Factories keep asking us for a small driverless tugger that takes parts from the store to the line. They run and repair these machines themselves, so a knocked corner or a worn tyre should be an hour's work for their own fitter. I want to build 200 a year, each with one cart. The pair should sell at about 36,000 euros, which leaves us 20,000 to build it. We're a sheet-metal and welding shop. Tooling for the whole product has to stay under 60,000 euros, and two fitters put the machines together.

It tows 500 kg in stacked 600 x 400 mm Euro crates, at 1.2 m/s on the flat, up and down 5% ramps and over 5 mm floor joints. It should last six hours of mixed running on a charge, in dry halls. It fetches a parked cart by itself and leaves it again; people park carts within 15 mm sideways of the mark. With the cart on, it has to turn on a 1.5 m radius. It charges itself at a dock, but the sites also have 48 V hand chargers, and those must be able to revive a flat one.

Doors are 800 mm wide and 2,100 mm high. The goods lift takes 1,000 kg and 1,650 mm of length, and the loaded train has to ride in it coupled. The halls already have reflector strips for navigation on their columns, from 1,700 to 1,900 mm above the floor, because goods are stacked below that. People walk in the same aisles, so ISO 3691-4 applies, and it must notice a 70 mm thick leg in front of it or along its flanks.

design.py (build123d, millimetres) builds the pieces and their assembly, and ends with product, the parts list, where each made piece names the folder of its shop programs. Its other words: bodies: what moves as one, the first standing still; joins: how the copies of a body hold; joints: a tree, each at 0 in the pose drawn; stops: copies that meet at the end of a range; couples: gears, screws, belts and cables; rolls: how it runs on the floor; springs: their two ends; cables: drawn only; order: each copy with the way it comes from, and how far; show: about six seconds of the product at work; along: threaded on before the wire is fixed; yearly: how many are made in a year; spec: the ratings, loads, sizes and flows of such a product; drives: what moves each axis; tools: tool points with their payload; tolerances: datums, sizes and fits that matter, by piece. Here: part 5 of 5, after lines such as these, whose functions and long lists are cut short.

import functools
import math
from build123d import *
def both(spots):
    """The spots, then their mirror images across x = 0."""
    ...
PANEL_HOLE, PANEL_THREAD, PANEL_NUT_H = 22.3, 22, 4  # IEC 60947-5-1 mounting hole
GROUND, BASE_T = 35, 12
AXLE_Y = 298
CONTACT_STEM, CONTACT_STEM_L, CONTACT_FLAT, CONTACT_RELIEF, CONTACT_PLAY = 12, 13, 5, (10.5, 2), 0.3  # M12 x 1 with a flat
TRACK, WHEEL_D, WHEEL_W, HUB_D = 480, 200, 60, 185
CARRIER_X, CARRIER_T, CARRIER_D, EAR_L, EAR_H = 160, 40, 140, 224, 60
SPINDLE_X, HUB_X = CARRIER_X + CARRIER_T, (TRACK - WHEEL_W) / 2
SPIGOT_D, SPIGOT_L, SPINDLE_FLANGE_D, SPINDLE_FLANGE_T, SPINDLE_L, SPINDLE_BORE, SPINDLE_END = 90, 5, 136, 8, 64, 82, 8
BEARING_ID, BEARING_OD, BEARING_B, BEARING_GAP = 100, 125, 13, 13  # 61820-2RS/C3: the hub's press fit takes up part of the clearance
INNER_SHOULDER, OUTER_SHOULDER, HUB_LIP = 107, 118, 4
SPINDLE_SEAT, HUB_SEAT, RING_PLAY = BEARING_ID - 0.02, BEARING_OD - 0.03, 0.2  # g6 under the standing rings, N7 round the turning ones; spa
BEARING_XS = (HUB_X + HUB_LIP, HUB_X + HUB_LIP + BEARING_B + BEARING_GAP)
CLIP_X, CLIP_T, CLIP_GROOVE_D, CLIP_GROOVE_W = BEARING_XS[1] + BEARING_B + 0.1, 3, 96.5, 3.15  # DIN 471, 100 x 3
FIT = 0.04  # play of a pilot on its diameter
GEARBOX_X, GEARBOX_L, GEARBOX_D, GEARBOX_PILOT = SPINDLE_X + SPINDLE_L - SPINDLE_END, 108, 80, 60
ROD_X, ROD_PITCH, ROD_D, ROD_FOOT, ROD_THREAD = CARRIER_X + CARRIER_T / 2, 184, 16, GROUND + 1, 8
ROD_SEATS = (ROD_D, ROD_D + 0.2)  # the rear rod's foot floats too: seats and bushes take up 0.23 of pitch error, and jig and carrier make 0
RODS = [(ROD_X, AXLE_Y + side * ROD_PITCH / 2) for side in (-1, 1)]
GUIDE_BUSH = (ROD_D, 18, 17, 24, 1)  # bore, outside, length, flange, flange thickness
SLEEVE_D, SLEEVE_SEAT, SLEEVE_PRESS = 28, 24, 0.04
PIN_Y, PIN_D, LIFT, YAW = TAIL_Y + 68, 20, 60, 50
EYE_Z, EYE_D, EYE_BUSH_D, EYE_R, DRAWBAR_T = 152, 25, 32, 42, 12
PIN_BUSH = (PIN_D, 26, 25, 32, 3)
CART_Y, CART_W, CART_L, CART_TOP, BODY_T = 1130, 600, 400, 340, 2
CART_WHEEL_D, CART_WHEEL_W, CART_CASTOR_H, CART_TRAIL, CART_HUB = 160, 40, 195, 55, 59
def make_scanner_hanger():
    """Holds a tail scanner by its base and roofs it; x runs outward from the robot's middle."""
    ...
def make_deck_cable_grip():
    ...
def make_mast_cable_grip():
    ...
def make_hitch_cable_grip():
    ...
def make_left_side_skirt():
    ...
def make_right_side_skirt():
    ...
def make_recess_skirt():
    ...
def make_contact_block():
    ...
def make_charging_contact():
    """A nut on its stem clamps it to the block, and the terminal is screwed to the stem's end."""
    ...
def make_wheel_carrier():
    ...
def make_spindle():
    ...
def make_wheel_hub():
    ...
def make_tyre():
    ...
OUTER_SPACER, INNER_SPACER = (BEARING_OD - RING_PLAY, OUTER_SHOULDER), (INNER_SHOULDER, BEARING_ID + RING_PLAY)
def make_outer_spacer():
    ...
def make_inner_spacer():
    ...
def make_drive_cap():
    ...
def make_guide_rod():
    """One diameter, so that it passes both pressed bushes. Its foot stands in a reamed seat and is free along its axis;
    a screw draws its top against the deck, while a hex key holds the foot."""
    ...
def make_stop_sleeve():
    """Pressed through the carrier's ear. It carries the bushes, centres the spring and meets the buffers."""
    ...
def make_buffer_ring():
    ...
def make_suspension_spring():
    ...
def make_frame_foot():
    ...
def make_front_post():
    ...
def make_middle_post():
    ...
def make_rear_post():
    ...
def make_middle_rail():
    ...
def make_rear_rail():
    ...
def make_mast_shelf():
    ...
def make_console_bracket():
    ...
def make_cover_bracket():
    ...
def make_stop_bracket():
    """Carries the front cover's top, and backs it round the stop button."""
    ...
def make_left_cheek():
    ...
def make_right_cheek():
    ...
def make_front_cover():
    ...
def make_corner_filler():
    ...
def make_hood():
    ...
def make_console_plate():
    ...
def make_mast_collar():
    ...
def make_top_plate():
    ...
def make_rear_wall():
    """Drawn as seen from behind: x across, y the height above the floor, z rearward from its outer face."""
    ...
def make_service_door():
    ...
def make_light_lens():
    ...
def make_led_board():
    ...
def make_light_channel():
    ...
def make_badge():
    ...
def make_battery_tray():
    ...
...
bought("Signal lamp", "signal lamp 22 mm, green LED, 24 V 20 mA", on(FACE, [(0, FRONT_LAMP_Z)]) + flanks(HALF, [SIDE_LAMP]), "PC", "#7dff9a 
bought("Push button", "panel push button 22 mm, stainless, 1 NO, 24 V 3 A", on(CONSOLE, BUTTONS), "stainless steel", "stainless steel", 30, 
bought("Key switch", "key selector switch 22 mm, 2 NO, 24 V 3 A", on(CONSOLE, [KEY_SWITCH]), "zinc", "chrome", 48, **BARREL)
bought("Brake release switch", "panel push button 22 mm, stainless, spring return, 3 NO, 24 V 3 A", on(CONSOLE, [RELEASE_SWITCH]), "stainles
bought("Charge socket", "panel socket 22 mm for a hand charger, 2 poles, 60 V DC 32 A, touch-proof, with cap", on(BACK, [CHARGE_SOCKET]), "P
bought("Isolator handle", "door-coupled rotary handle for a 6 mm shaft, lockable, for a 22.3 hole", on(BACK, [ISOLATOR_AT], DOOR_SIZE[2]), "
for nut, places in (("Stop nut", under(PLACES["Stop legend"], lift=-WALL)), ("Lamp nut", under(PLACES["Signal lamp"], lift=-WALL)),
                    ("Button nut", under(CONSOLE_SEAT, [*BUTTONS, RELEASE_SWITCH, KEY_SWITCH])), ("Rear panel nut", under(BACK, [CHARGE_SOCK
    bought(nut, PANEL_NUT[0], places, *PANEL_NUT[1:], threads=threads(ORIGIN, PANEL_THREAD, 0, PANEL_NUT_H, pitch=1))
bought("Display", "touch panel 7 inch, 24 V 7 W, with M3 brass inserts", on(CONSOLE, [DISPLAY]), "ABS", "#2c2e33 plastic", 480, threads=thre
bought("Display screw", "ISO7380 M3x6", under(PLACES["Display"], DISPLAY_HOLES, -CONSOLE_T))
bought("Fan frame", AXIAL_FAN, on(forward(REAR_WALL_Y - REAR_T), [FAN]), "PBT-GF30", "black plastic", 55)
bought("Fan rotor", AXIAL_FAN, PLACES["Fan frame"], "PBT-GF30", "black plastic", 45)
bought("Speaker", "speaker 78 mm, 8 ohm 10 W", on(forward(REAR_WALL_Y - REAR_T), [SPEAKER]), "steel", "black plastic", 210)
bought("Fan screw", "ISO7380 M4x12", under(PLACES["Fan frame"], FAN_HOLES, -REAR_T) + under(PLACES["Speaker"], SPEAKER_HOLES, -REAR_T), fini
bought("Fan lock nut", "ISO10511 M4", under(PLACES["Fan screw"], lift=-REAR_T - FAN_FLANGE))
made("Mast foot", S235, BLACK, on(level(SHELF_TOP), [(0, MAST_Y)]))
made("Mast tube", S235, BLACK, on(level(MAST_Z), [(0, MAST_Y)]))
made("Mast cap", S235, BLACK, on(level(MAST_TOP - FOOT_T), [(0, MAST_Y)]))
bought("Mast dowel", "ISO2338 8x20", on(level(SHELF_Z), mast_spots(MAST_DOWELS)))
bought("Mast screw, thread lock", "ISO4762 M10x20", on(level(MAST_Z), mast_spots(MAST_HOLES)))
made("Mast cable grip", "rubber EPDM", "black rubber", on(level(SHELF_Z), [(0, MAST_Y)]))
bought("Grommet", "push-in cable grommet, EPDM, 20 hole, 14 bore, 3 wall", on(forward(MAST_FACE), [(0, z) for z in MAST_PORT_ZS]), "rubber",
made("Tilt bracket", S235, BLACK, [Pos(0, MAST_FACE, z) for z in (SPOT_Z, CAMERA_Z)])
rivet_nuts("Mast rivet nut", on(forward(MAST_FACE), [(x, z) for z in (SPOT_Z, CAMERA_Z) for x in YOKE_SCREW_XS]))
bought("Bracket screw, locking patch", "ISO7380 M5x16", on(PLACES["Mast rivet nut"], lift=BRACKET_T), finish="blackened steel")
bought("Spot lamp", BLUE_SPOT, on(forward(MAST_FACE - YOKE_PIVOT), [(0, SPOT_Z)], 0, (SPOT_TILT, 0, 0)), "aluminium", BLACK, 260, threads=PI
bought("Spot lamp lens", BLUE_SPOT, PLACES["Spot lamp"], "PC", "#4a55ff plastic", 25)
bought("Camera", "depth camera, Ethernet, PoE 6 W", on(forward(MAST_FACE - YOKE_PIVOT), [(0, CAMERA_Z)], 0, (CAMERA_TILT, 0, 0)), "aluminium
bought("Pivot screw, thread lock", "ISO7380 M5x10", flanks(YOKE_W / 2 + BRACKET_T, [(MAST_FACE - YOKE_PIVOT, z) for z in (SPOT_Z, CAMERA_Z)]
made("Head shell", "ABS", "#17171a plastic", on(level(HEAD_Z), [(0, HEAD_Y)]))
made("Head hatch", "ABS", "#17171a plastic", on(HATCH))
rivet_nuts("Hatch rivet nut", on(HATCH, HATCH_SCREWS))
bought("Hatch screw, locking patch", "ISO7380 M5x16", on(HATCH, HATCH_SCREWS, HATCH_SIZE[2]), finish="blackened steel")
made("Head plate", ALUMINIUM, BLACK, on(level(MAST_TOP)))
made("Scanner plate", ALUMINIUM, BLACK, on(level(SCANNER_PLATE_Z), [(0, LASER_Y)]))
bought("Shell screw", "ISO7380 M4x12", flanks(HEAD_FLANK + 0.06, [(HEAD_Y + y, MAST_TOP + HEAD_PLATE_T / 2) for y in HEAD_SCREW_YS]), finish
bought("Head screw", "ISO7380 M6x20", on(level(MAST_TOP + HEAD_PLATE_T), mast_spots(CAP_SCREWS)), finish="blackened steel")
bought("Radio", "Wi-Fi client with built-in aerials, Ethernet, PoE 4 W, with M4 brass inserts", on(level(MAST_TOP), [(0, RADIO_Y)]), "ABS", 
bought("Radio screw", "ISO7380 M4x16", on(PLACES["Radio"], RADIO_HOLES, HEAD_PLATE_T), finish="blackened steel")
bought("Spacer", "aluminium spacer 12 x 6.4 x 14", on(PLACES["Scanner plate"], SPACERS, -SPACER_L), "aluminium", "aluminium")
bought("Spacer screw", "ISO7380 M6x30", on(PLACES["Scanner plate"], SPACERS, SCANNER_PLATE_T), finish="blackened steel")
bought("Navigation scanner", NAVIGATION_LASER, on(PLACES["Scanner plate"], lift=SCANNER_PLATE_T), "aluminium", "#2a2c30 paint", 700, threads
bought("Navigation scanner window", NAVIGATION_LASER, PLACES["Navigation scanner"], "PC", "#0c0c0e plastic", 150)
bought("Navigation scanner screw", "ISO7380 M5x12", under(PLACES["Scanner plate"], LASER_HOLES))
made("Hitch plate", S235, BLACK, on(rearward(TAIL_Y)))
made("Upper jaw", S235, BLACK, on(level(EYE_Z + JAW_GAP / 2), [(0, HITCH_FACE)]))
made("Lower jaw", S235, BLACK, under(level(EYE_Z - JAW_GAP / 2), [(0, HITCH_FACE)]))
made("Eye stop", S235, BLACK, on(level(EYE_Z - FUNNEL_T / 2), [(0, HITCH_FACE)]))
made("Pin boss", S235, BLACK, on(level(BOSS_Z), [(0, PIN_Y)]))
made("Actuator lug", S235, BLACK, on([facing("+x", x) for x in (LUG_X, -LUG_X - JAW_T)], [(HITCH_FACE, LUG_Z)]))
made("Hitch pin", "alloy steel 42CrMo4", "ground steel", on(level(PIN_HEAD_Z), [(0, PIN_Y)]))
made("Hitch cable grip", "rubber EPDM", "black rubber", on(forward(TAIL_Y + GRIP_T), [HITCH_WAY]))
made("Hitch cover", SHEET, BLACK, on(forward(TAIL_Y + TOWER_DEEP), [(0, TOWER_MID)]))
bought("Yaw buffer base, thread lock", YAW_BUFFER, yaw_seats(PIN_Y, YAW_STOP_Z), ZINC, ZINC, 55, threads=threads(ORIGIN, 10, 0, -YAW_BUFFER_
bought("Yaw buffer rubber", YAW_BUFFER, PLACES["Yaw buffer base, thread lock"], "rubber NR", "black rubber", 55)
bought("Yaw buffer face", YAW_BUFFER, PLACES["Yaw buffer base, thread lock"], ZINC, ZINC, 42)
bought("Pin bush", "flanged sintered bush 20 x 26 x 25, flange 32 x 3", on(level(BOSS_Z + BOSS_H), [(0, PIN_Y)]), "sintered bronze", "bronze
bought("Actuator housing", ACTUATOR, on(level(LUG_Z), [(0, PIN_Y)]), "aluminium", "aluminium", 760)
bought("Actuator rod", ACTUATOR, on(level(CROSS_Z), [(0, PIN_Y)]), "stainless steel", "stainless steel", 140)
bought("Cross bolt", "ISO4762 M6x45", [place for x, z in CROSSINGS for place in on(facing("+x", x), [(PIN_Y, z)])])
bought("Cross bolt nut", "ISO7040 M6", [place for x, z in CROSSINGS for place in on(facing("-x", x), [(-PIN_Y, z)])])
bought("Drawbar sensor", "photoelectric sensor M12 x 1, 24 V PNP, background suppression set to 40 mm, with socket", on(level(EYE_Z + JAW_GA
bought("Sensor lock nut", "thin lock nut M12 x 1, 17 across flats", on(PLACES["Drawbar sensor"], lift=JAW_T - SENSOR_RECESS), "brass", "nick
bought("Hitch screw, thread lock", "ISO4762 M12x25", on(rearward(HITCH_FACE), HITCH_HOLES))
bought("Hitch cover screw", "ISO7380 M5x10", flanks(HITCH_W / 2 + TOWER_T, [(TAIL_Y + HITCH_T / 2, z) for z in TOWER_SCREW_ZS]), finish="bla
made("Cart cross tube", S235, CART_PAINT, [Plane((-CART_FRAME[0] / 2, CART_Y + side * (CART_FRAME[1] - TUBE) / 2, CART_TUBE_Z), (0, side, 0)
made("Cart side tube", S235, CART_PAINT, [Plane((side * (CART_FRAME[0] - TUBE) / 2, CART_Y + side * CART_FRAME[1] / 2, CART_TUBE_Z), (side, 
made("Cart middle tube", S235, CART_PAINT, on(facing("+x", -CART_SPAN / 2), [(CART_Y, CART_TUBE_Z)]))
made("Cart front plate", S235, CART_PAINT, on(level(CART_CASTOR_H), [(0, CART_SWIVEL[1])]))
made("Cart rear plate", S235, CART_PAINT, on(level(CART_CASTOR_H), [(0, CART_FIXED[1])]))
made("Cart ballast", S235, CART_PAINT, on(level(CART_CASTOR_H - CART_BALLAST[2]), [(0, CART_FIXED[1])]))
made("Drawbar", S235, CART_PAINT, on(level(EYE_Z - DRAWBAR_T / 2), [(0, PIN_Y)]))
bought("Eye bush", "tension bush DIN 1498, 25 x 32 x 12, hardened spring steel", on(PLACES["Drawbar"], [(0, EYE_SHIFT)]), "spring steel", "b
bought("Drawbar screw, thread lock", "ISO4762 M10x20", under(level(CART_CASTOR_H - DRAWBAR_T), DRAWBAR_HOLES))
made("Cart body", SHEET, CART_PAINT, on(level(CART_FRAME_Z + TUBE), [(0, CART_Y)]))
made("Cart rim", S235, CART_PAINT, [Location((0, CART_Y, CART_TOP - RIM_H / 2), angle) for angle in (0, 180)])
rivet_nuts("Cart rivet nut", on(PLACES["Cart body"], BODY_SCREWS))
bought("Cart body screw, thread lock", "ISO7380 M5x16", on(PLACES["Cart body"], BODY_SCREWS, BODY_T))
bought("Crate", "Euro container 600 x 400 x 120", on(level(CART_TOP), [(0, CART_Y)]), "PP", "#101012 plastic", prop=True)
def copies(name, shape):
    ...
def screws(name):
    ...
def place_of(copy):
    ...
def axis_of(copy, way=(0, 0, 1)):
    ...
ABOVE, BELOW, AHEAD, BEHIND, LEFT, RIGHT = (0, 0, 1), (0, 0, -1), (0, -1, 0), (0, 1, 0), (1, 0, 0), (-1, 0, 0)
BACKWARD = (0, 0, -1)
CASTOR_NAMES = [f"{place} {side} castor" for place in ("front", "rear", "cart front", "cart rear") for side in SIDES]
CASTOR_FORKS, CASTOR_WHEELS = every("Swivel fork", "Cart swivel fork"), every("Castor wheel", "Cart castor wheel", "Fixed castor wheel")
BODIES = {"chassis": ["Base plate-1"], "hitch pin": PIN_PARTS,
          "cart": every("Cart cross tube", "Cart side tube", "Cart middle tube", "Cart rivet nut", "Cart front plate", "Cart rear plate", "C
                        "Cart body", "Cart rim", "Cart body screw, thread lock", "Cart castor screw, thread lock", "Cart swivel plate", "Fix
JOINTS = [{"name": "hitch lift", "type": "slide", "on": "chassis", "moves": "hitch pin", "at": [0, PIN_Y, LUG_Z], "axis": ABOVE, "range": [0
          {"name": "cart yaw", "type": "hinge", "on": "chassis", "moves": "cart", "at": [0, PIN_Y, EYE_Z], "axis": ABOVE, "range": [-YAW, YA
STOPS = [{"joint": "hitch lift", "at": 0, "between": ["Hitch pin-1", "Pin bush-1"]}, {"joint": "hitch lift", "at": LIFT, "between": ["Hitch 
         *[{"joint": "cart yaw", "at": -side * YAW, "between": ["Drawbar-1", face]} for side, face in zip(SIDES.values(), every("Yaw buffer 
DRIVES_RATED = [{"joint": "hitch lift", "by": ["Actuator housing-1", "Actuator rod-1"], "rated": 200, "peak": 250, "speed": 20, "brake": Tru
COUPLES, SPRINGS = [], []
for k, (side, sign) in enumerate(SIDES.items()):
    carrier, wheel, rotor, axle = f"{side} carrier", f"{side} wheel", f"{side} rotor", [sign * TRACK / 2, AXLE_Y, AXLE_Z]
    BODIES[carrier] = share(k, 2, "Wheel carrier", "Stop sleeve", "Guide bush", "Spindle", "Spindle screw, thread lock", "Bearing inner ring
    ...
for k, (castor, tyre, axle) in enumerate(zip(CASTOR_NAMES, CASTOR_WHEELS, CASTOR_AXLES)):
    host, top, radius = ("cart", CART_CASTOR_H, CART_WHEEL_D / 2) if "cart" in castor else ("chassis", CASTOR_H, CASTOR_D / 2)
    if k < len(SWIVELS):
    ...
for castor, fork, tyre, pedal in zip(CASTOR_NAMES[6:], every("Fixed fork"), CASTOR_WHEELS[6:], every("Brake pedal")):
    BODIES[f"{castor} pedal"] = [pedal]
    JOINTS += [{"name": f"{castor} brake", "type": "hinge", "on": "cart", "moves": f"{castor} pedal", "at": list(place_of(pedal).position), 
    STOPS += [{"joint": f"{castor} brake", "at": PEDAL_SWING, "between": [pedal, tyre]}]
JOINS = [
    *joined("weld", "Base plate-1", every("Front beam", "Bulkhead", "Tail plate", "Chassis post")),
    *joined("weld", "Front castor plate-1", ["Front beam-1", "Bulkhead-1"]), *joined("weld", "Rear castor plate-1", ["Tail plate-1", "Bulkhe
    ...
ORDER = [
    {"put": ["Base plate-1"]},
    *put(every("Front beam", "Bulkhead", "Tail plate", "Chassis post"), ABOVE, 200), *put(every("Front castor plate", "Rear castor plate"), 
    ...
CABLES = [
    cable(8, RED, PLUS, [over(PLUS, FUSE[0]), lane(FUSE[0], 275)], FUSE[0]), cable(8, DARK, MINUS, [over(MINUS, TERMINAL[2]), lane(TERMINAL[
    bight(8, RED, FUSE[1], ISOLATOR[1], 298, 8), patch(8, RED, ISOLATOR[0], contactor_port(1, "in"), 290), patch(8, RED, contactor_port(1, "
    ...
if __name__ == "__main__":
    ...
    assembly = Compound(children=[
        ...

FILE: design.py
        *copies("Deck cable grip", make_deck_cable_grip()),  # Deck cable grip
        *copies("Corner filler", make_corner_filler()),  # Corner filler
        *screws("Filler screw, thread lock"),  # Filler screw, thread lock
        *copies("Left side skirt", make_left_side_skirt()),  # Left side skirt
        *copies("Right side skirt", make_right_side_skirt()),  # Right side skirt
        *copies("Recess skirt", make_recess_skirt()),  # Recess skirt
        *screws("Floor screw, thread lock"),  # Floor screw, thread lock
        *screws("Roof screw"),  # Roof screw
        *screws("Deck screw, thread lock"),  # Deck screw, thread lock
        *screws("Skirt screw, locking patch"),  # Skirt screw, locking patch
        *screws("Skirt end screw, locking patch"),  # Skirt end screw, locking patch
        *screws("Recess screw"),  # Recess screw
        *copies("Safety scanner", make_scanner_body()),  # Safety scanner
        *copies("Safety scanner window", make_scanner_window()),  # Safety scanner window
        *copies("Scanner hanger", make_scanner_hanger()),  # Scanner hanger
        *screws("Hanger screw, thread lock"),  # Hanger screw, thread lock
        *screws("Tail scanner screw, thread lock"),  # Tail scanner screw, thread lock
        *copies("Bumper rail", make_bumper_rail()),  # Bumper rail
        *copies("Bumper edge", make_bumper_edge()),  # Bumper edge
        *screws("Bumper screw"),  # Bumper screw
        *copies("Contact block", make_contact_block()),  # Contact block
        *copies("Charging contact", make_charging_contact()),  # Charging contact
        *copies("Contact nut, thread lock", make_nut(CONTACT_STEM, 17, PANEL_NUT_H)),  # Contact nut, thread lock
        *copies("Ring terminal", make_ring_terminal()),  # Ring terminal
        *screws("Contact screw, thread lock"),  # Contact screw, thread lock
        *screws("Contact block screw"),  # Contact block screw
        *copies("Swivel plate", make_swivel_plate()),  # Swivel plate
        *copies("Swivel fork", make_swivel_fork()),  # Swivel fork
        *copies("Castor wheel", make_castor_wheel()),  # Castor wheel
        *copies("Cart swivel plate", make_cart_swivel_plate()),  # Cart swivel plate
        *copies("Cart swivel fork", make_cart_swivel_fork()),  # Cart swivel fork
        *copies("Brake pedal", make_brake_pedal()),  # Brake pedal
        *copies("Cart castor wheel", make_cart_wheel()),  # Cart castor wheel
        *copies("Fixed fork", make_fixed_fork()),  # Fixed fork
        *copies("Fixed castor wheel", make_cart_wheel()),  # Fixed castor wheel
        *screws("Castor screw, thread lock"),  # Castor screw, thread lock
        *screws("Cart castor screw, thread lock"),  # Cart castor screw, thread lock
        *copies("Wheel carrier", make_wheel_carrier()),  # Wheel carrier
        *copies("Guide bush", make_bush(*GUIDE_BUSH)),  # Guide bush
        *copies("Spindle", make_spindle()),  # Spindle
        *screws("Spindle screw, thread lock"),  # Spindle screw, thread lock
        *copies("Gearbox case", make_gearbox_case()),  # Gearbox case
        *copies("Gearbox output", make_gearbox_output()),  # Gearbox output
        *copies("Gearbox input", make_gearbox_input()),  # Gearbox input
        *screws("Input set screw, thread lock"),  # Input set screw, thread lock
        *screws("Gearbox screw, thread lock"),  # Gearbox screw, thread lock
        *copies("Servo housing", make_servo_housing()),  # Servo housing
        *copies("Servo stator", make_servo_stator()),  # Servo stator
        *copies("Servo rotor", make_servo_rotor()),  # Servo rotor
        *copies("Servo brake", make_servo_brake()),  # Servo brake
        *copies("Servo encoder", make_servo_encoder()),  # Servo encoder
        *copies("Servo plug", make_servo_plug()),  # Servo plug
        *screws("Motor screw, thread lock"),  # Motor screw, thread lock
        *copies("Wheel hub", make_wheel_hub()),  # Wheel hub
        *copies("Tyre", make_tyre()),  # Tyre
        *copies("Bearing inner ring", make_bearing_inner_ring()),  # Bearing inner ring
        *copies("Bearing outer ring", make_bearing_outer_ring()),  # Bearing outer ring
        *copies("Outer spacer", make_outer_spacer()),  # Outer spacer
        *copies("Inner spacer", make_inner_spacer()),  # Inner spacer
        *copies("Circlip", make_circlip()),  # Circlip
        *copies("Drive cap", make_drive_cap()),  # Drive cap
        *screws("Cap screw, thread lock"),  # Cap screw, thread lock
        *screws("Cap set screw, thread lock"),  # Cap set screw, thread lock
        *copies("Guide rod", make_guide_rod()),  # Guide rod
        *copies("Rod washer", make_washer(8)),  # Rod washer
        *screws("Rod screw, thread lock"),  # Rod screw, thread lock
        *copies("Buffer ring", make_buffer_ring()),  # Buffer ring
        *copies("Stop sleeve", make_stop_sleeve()),  # Stop sleeve
        *copies("Suspension spring", make_suspension_spring()),  # Suspension spring
        *copies("Frame foot", make_frame_foot()),  # Frame foot
        *copies("Front post", make_front_post()),  # Front post
        *copies("Middle post", make_middle_post()),  # Middle post
        *copies("Rear post", make_rear_post()),  # Rear post
        *copies("Middle rail", make_middle_rail()),  # Middle rail
        *copies("Rear rail", make_rear_rail()),  # Rear rail
        *copies("Mast shelf", make_mast_shelf()),  # Mast shelf
        *copies("Console bracket", make_console_bracket()),  # Console bracket
        *copies("Cover bracket", make_cover_bracket()),  # Cover bracket
        *copies("Stop bracket", make_stop_bracket()),  # Stop bracket
        *copies("Bracket clinch nut", make_clinch_nut(5)),  # Bracket clinch nut
        *copies("Tube plug", make_tube_plug()),  # Tube plug
        *screws("Frame screw, thread lock"),  # Frame screw, thread lock
        *screws("Cover bracket screw, thread lock"),  # Cover bracket screw, thread lock
        *copies("Battery tray", make_battery_tray()),  # Battery tray
        *copies("Battery stop", make_battery_stop()),  # Battery stop
        *copies("Battery hoop", make_battery_hoop()),  # Battery hoop
        *copies("Battery", make_battery()),  # Battery
        *screws("Battery stop screw"),  # Battery stop screw
        *screws("Hoop screw"),  # Hoop screw
        *copies("Clamp bar", make_clamp_bar()),  # Clamp bar
        *screws("Battery clamp screw, thread lock"),  # Battery clamp screw, thread lock
        *copies("Electrical plate", make_electrical_plate()),  # Electrical plate
        *screws("Plate screw, locking patch"),  # Plate screw, locking patch

        *copies("Plate rivet nut", make_rivet_nut()),  # Plate rivet nut
        *copies("Device clinch nut", make_clinch_nut(4)),  # Device clinch nut
        *copies("Board clinch nut", make_clinch_nut(3)),  # Board clinch nut
        *copies("Servo drive", make_servo_drive()),  # Servo drive
        *copies("Contactor", make_contactor()),  # Contactor
        *copies("Computer", make_computer()),  # Computer
        *screws("Device screw, thread lock"),  # Device screw, thread lock
        *copies("Mounting rail", make_mounting_rail()),  # Mounting rail
        *screws("Rail screw"),  # Rail screw
        *copies("Fuse holder", make_module("Fuse holder")),  # Fuse holder
        *copies("Isolator", make_isolator()),  # Isolator
        *copies("Branch fuse holder", make_module("Branch fuse holder")),  # Branch fuse holder
        *copies("Precharge relay", make_module("Precharge relay")),  # Precharge relay
        *copies("Hitch relay", make_module("Hitch relay")),  # Hitch relay
        *copies("Brake relay", make_module("Brake relay")),  # Brake relay
        *copies("Converter", make_module("Converter")),  # Converter
        *copies("Terminal block", make_module("Terminal block")),  # Terminal block
        *copies("Safety controller", make_module("Safety controller")),  # Safety controller
        *copies("Network switch", make_module("Network switch")),  # Network switch
        *copies("IO board", make_io_board()),  # IO board
        *copies("Board standoff", make_standoff()),  # Board standoff
        *screws("Board screw"),  # Board screw
        *copies("Gyro", make_gyro()),  # Gyro
        *screws("Gyro screw"),  # Gyro screw
        *copies("Left cheek", make_left_cheek()),  # Left cheek
        *copies("Right cheek", make_right_cheek()),  # Right cheek
        *copies("Front cover", make_front_cover()),  # Front cover
        *copies("Hood", make_hood()),  # Hood
        *copies("Console plate", make_console_plate()),  # Console plate
        *copies("Mast collar", make_mast_collar()),  # Mast collar
        *copies("Top plate", make_top_plate()),  # Top plate
        *copies("Rear wall", make_rear_wall()),  # Rear wall
        *copies("Service door", make_service_door()),  # Service door
        *copies("Badge", make_badge()),  # Badge
        *copies("Cheek washer", make_shoulder_washer()),  # Cheek washer
        *copies("Cover washer", make_shoulder_washer()),  # Cover washer
        *screws("Cheek screw, locking patch"),  # Cheek screw, locking patch
        *screws("Cover screw, locking patch"),  # Cover screw, locking patch
        *screws("Console screw, locking patch"),  # Console screw, locking patch
        *screws("Collar screw"),  # Collar screw
        *copies("Collar clinch nut", make_clinch_nut(4)),  # Collar clinch nut
        *copies("Cheek rivet nut", make_rivet_nut()),  # Cheek rivet nut
        *copies("Console rivet nut", make_rivet_nut()),  # Console rivet nut
        *copies("Top rivet nut", make_rivet_nut()),  # Top rivet nut
        *copies("Rear rivet nut", make_rivet_nut()),  # Rear rivet nut
        *screws("Top screw, locking patch"),  # Top screw, locking patch
        *copies("Door clinch nut", make_clinch_nut(5)),  # Door clinch nut
        *screws("Door screw, locking patch"),  # Door screw, locking patch
        *screws("Rear wall screw, locking patch"),  # Rear wall screw, locking patch
        *copies("Light lens", make_light_lens()),  # Light lens
        *copies("LED board", make_led_board()),  # LED board
        *copies("Light channel", make_light_channel()),  # Light channel
        *copies("Lens standoff", make_standoff()),  # Lens standoff
        *copies("Channel standoff", make_standoff()),  # Channel standoff
        *screws("Channel screw"),  # Channel screw
        *copies("Stop legend", make_stop_legend()),  # Stop legend
        *copies("Emergency stop", make_stop_body()),  # Emergency stop
        *copies("Emergency stop head", make_stop_head()),  # Emergency stop head
        *copies("Stop contact block", make_stop_contacts()),  # Stop contact block
        *copies("Signal lamp", make_signal_lamp()),  # Signal lamp
        *copies("Push button", make_push_button()),  # Push button
        *copies("Key switch", make_key_switch()),  # Key switch
        *copies("Brake release switch", make_push_button()),  # Brake release switch
        *copies("Charge socket", make_charge_socket()),  # Charge socket
        *copies("Isolator handle", make_isolator_handle()),  # Isolator handle
        *copies("Stop nut", make_nut(PANEL_THREAD, 26, PANEL_NUT_H)),  # Stop nut
        *copies("Lamp nut", make_nut(PANEL_THREAD, 26, PANEL_NUT_H)),  # Lamp nut
        *copies("Button nut", make_nut(PANEL_THREAD, 26, PANEL_NUT_H)),  # Button nut
        *copies("Rear panel nut", make_nut(PANEL_THREAD, 26, PANEL_NUT_H)),  # Rear panel nut
        *copies("Display", make_display()),  # Display
        *screws("Display screw"),  # Display screw
        *copies("Fan frame", make_fan_frame()),  # Fan frame
        *copies("Fan rotor", make_fan_rotor()),  # Fan rotor
        *copies("Speaker", make_speaker()),  # Speaker
        *screws("Fan screw"),  # Fan screw
        *copies("Fan lock nut", make_nut(4, 7, 5)),  # Fan lock nut
        *copies("Mast foot", make_mast_foot()),  # Mast foot
        *copies("Mast tube", make_mast_tube()),  # Mast tube
        *copies("Mast cap", make_mast_cap()),  # Mast cap
        *copies("Mast dowel", make_dowel(8, 20)),  # Mast dowel
        *screws("Mast screw, thread lock"),  # Mast screw, thread lock
        *copies("Mast cable grip", make_mast_cable_grip()),  # Mast cable grip
        *copies("Grommet", make_grommet()),  # Grommet
        *copies("Tilt bracket", make_tilt_bracket()),  # Tilt bracket
        *copies("Mast rivet nut", make_rivet_nut()),  # Mast rivet nut
        *screws("Bracket screw, locking patch"),  # Bracket screw, locking patch
        *copies("Spot lamp", make_spot_lamp()),  # Spot lamp
        *copies("Spot lamp lens", make_spot_lens()),  # Spot lamp lens
        *copies("Camera", make_camera()),  # Camera
        *screws("Pivot screw, thread lock"),  # Pivot screw, thread lock
        *copies("Head shell", make_head_shell()),  # Head shell
        *copies("Head hatch", make_head_hatch()),  # Head hatch
        *copies("Hatch rivet nut", make_rivet_nut()),  # Hatch rivet nut
        *screws("Hatch screw, locking patch"),  # Hatch screw, locking patch
        *copies("Head plate", make_head_plate()),  # Head plate
        *copies("Scanner plate", make_scanner_plate()),  # Scanner plate
        *screws("Shell screw"),  # Shell screw
        *screws("Head screw"),  # Head screw
        *copies("Radio", make_radio()),  # Radio
        *screws("Radio screw"),  # Radio screw
        *copies("Spacer", make_spacer()),  # Spacer
        *screws("Spacer screw"),  # Spacer screw
        *copies("Navigation scanner", make_laser_base()),  # Navigation scanner
        *copies("Navigation scanner window", make_laser_window()),  # Navigation scanner window
        *screws("Navigation scanner screw"),  # Navigation scanner screw
        *copies("Hitch plate", make_hitch_plate()),  # Hitch plate
        *copies("Upper jaw", make_upper_jaw()),  # Upper jaw
        *copies("Lower jaw", make_lower_jaw()),  # Lower jaw
        *copies("Eye stop", make_eye_stop()),  # Eye stop
        *copies("Yaw buffer base, thread lock", make_buffer_base()),  # Yaw buffer base, thread lock
        *copies("Yaw buffer rubber", make_buffer_rubber()),  # Yaw buffer rubber
        *copies("Yaw buffer face", make_buffer_face()),  # Yaw buffer face
        *copies("Pin boss", make_pin_boss()),  # Pin boss
        *copies("Actuator lug", make_actuator_lug()),  # Actuator lug
        *copies("Hitch pin", make_hitch_pin()),  # Hitch pin
        *copies("Hitch cable grip", make_hitch_cable_grip()),  # Hitch cable grip
        *copies("Hitch cover", make_hitch_cover()),  # Hitch cover
        *copies("Pin bush", make_bush(*PIN_BUSH)),  # Pin bush
        *copies("Actuator housing", make_actuator_housing()),  # Actuator housing
        *copies("Actuator rod", make_actuator_rod()),  # Actuator rod
        *screws("Cross bolt"),  # Cross bolt
        *copies("Cross bolt nut", make_nut(6, 10, 7)),  # Cross bolt nut
        *copies("Drawbar sensor", make_drawbar_sensor()),  # Drawbar sensor
        *copies("Sensor lock nut", make_nut(12, 17, PANEL_NUT_H)),  # Sensor lock nut
        *screws("Hitch screw, thread lock"),  # Hitch screw, thread lock
        *screws("Hitch cover screw"),  # Hitch cover screw
        *copies("Cart cross tube", make_cart_cross_tube()),  # Cart cross tube
        *copies("Cart side tube", make_cart_side_tube()),  # Cart side tube
        *copies("Cart middle tube", make_cart_middle_tube()),  # Cart middle tube
        *copies("Cart front plate", make_cart_front_plate()),  # Cart front plate
        *copies("Cart rear plate", make_cart_rear_plate()),  # Cart rear plate
        *copies("Cart ballast", make_cart_ballast()),  # Cart ballast
        *copies("Drawbar", make_drawbar()),  # Drawbar
        *copies("Eye bush", make_eye_bush()),  # Eye bush
        *screws("Drawbar screw, thread lock"),  # Drawbar screw, thread lock
        *copies("Cart body", make_cart_body()),  # Cart body
        *copies("Cart rim", make_cart_rim()),  # Cart rim
        *copies("Cart rivet nut", make_rivet_nut()),  # Cart rivet nut
        *screws("Cart body screw, thread lock"),  # Cart body screw, thread lock
        *copies("Crate", make_crate()),  # Crate
    ])

product = {
    "name": "Autonomous mobile tugger robot with cart",
    "yearly": 200,
    "pieces": PIECES, "bodies": BODIES, "joins": JOINS, "joints": JOINTS, "stops": STOPS, "couples": COUPLES, "springs": SPRINGS, "drives": DRIVES_RATED, "cables": CABLES, "order": ORDER,
    "rolls": {"along": AHEAD, "wheels": [[f"{side} wheel", f"Tyre-{k + 1}"] for k, side in enumerate(SIDES)] + [list(pair) for pair in zip(CASTOR_NAMES, CASTOR_WHEELS)]},

    # The payload is what the robot tows; the one cart bears all of it, with 185 kg a castor when it stands on three
    "tools": [{"on": "Cart body-1", "at": [0, CART_Y, CART_TOP], "payload_kg": 500}],
    "show": [{"move": {"hitch lift": LIFT}, "seconds": 0.8}, {"move": {"hitch lift": 0}, "seconds": 0.8}, {"light": True, "seconds": 0.4}, {"move": {"roll": 700}, "seconds": 1.5},
             {"move": {"roll": 1100, "cart yaw": 35, "cart front left castor swivel": 30, "cart front right castor swivel": 30}, "seconds": 1.2},
             {"move": {"roll": 1700, "cart yaw": 0, "cart front left castor swivel": 0, "cart front right castor swivel": 0}, "seconds": 1.5}],
    "tolerances": {"Spindle": {"general": "ISO 2768-mK", "datums": [[(INNER_SHOULDER + SPINDLE_SEAT) / 4, 0, BEARING_XS[0] - SPINDLE_X], [SPINDLE_SEAT / 2, 0, BEARING_XS[1] - SPINDLE_X]],
                               "features": [{"at": [SPINDLE_SEAT / 2, 0, BEARING_XS[1] - SPINDLE_X], "size": [-0.014, 0.008], "ra": 0.8},
                                            {"at": [GEARBOX_PILOT / 2, 0, SPINDLE_L - 3], "size": "H7", "position": 0.03}, {"at": [(SPIGOT_D - FIT) / 2, 0, -2], "size": "js8"},
                                            {"at": [(CLIP_GROOVE_D + SPINDLE_SEAT) / 4, 0, CLIP_X - SPINDLE_X + CLIP_GROOVE_W], "place": 0.05}]},
                   "Wheel carrier": {"general": "ISO 2768-mK", "datums": [[0, CARRIER_D / 2 - 4, CARRIER_T], [SPIGOT_D / 2, 0, CARRIER_T / 2]],
                                     "features": [{"at": [SPIGOT_D / 2, 0, CARRIER_T / 2], "size": "H8"},
                                                  *[{"at": [x, 0, CARRIER_T / 2], "d": SLEEVE_SEAT, "size": "H7", "position": 0.05} for x in (-ROD_PITCH / 2, ROD_PITCH / 2)]]},
                   **{name: {"general": "ISO 2768-mK", "datums": [[sum(sizes) / 4, 0, 0]], "features": [{"at": [sum(sizes) / 4, 0, BEARING_GAP], "place": 0.03}]}
                      for name, sizes in (("Inner spacer", INNER_SPACER), ("Outer spacer", OUTER_SPACER))},
                   "Base plate": {"general": "ISO 2768-mK", "datums": [[0, AXLE_Y, BASE_T]], "features": [{"at": [x, y, BASE_T / 2], "d": seat, "size": "H7", "position": 0.15} for (x, y), seat in zip(both(RODS), 2 * ROD_SEATS)]},
                   "Wheel hub": {"general": "ISO 2768-mK", "datums": [[HUB_D / 2 - 4, 0, WHEEL_W], [HUB_SEAT / 2, 0, WHEEL_W / 2]],
                                 "features": [{"at": [HUB_SEAT / 2, 0, WHEEL_W / 2], "size": [-0.022, 0.018], "ra": 1.6}]}},
    "spec": {"grams": 313000,
             "volts": 48, "watts": 286, "ip": 20, "run_hours": 6,
             "loads": [{"on": "Drawbar-1", "newtons": 750, "way": BEHIND, "at": [0, CART_Y - CART_L / 2, CART_CASTOR_H - DRAWBAR_T / 2]},
                       # A full stop in a bend folds the train with about 20 J, which a yaw buffer of 380 N/mm takes in 10 mm
                       {"on": "Eye stop-1", "newtons": 4000, "way": axis_of("Yaw buffer face-1", BACKWARD), "at": list(place_of("Yaw buffer face-1").position)}]},
}
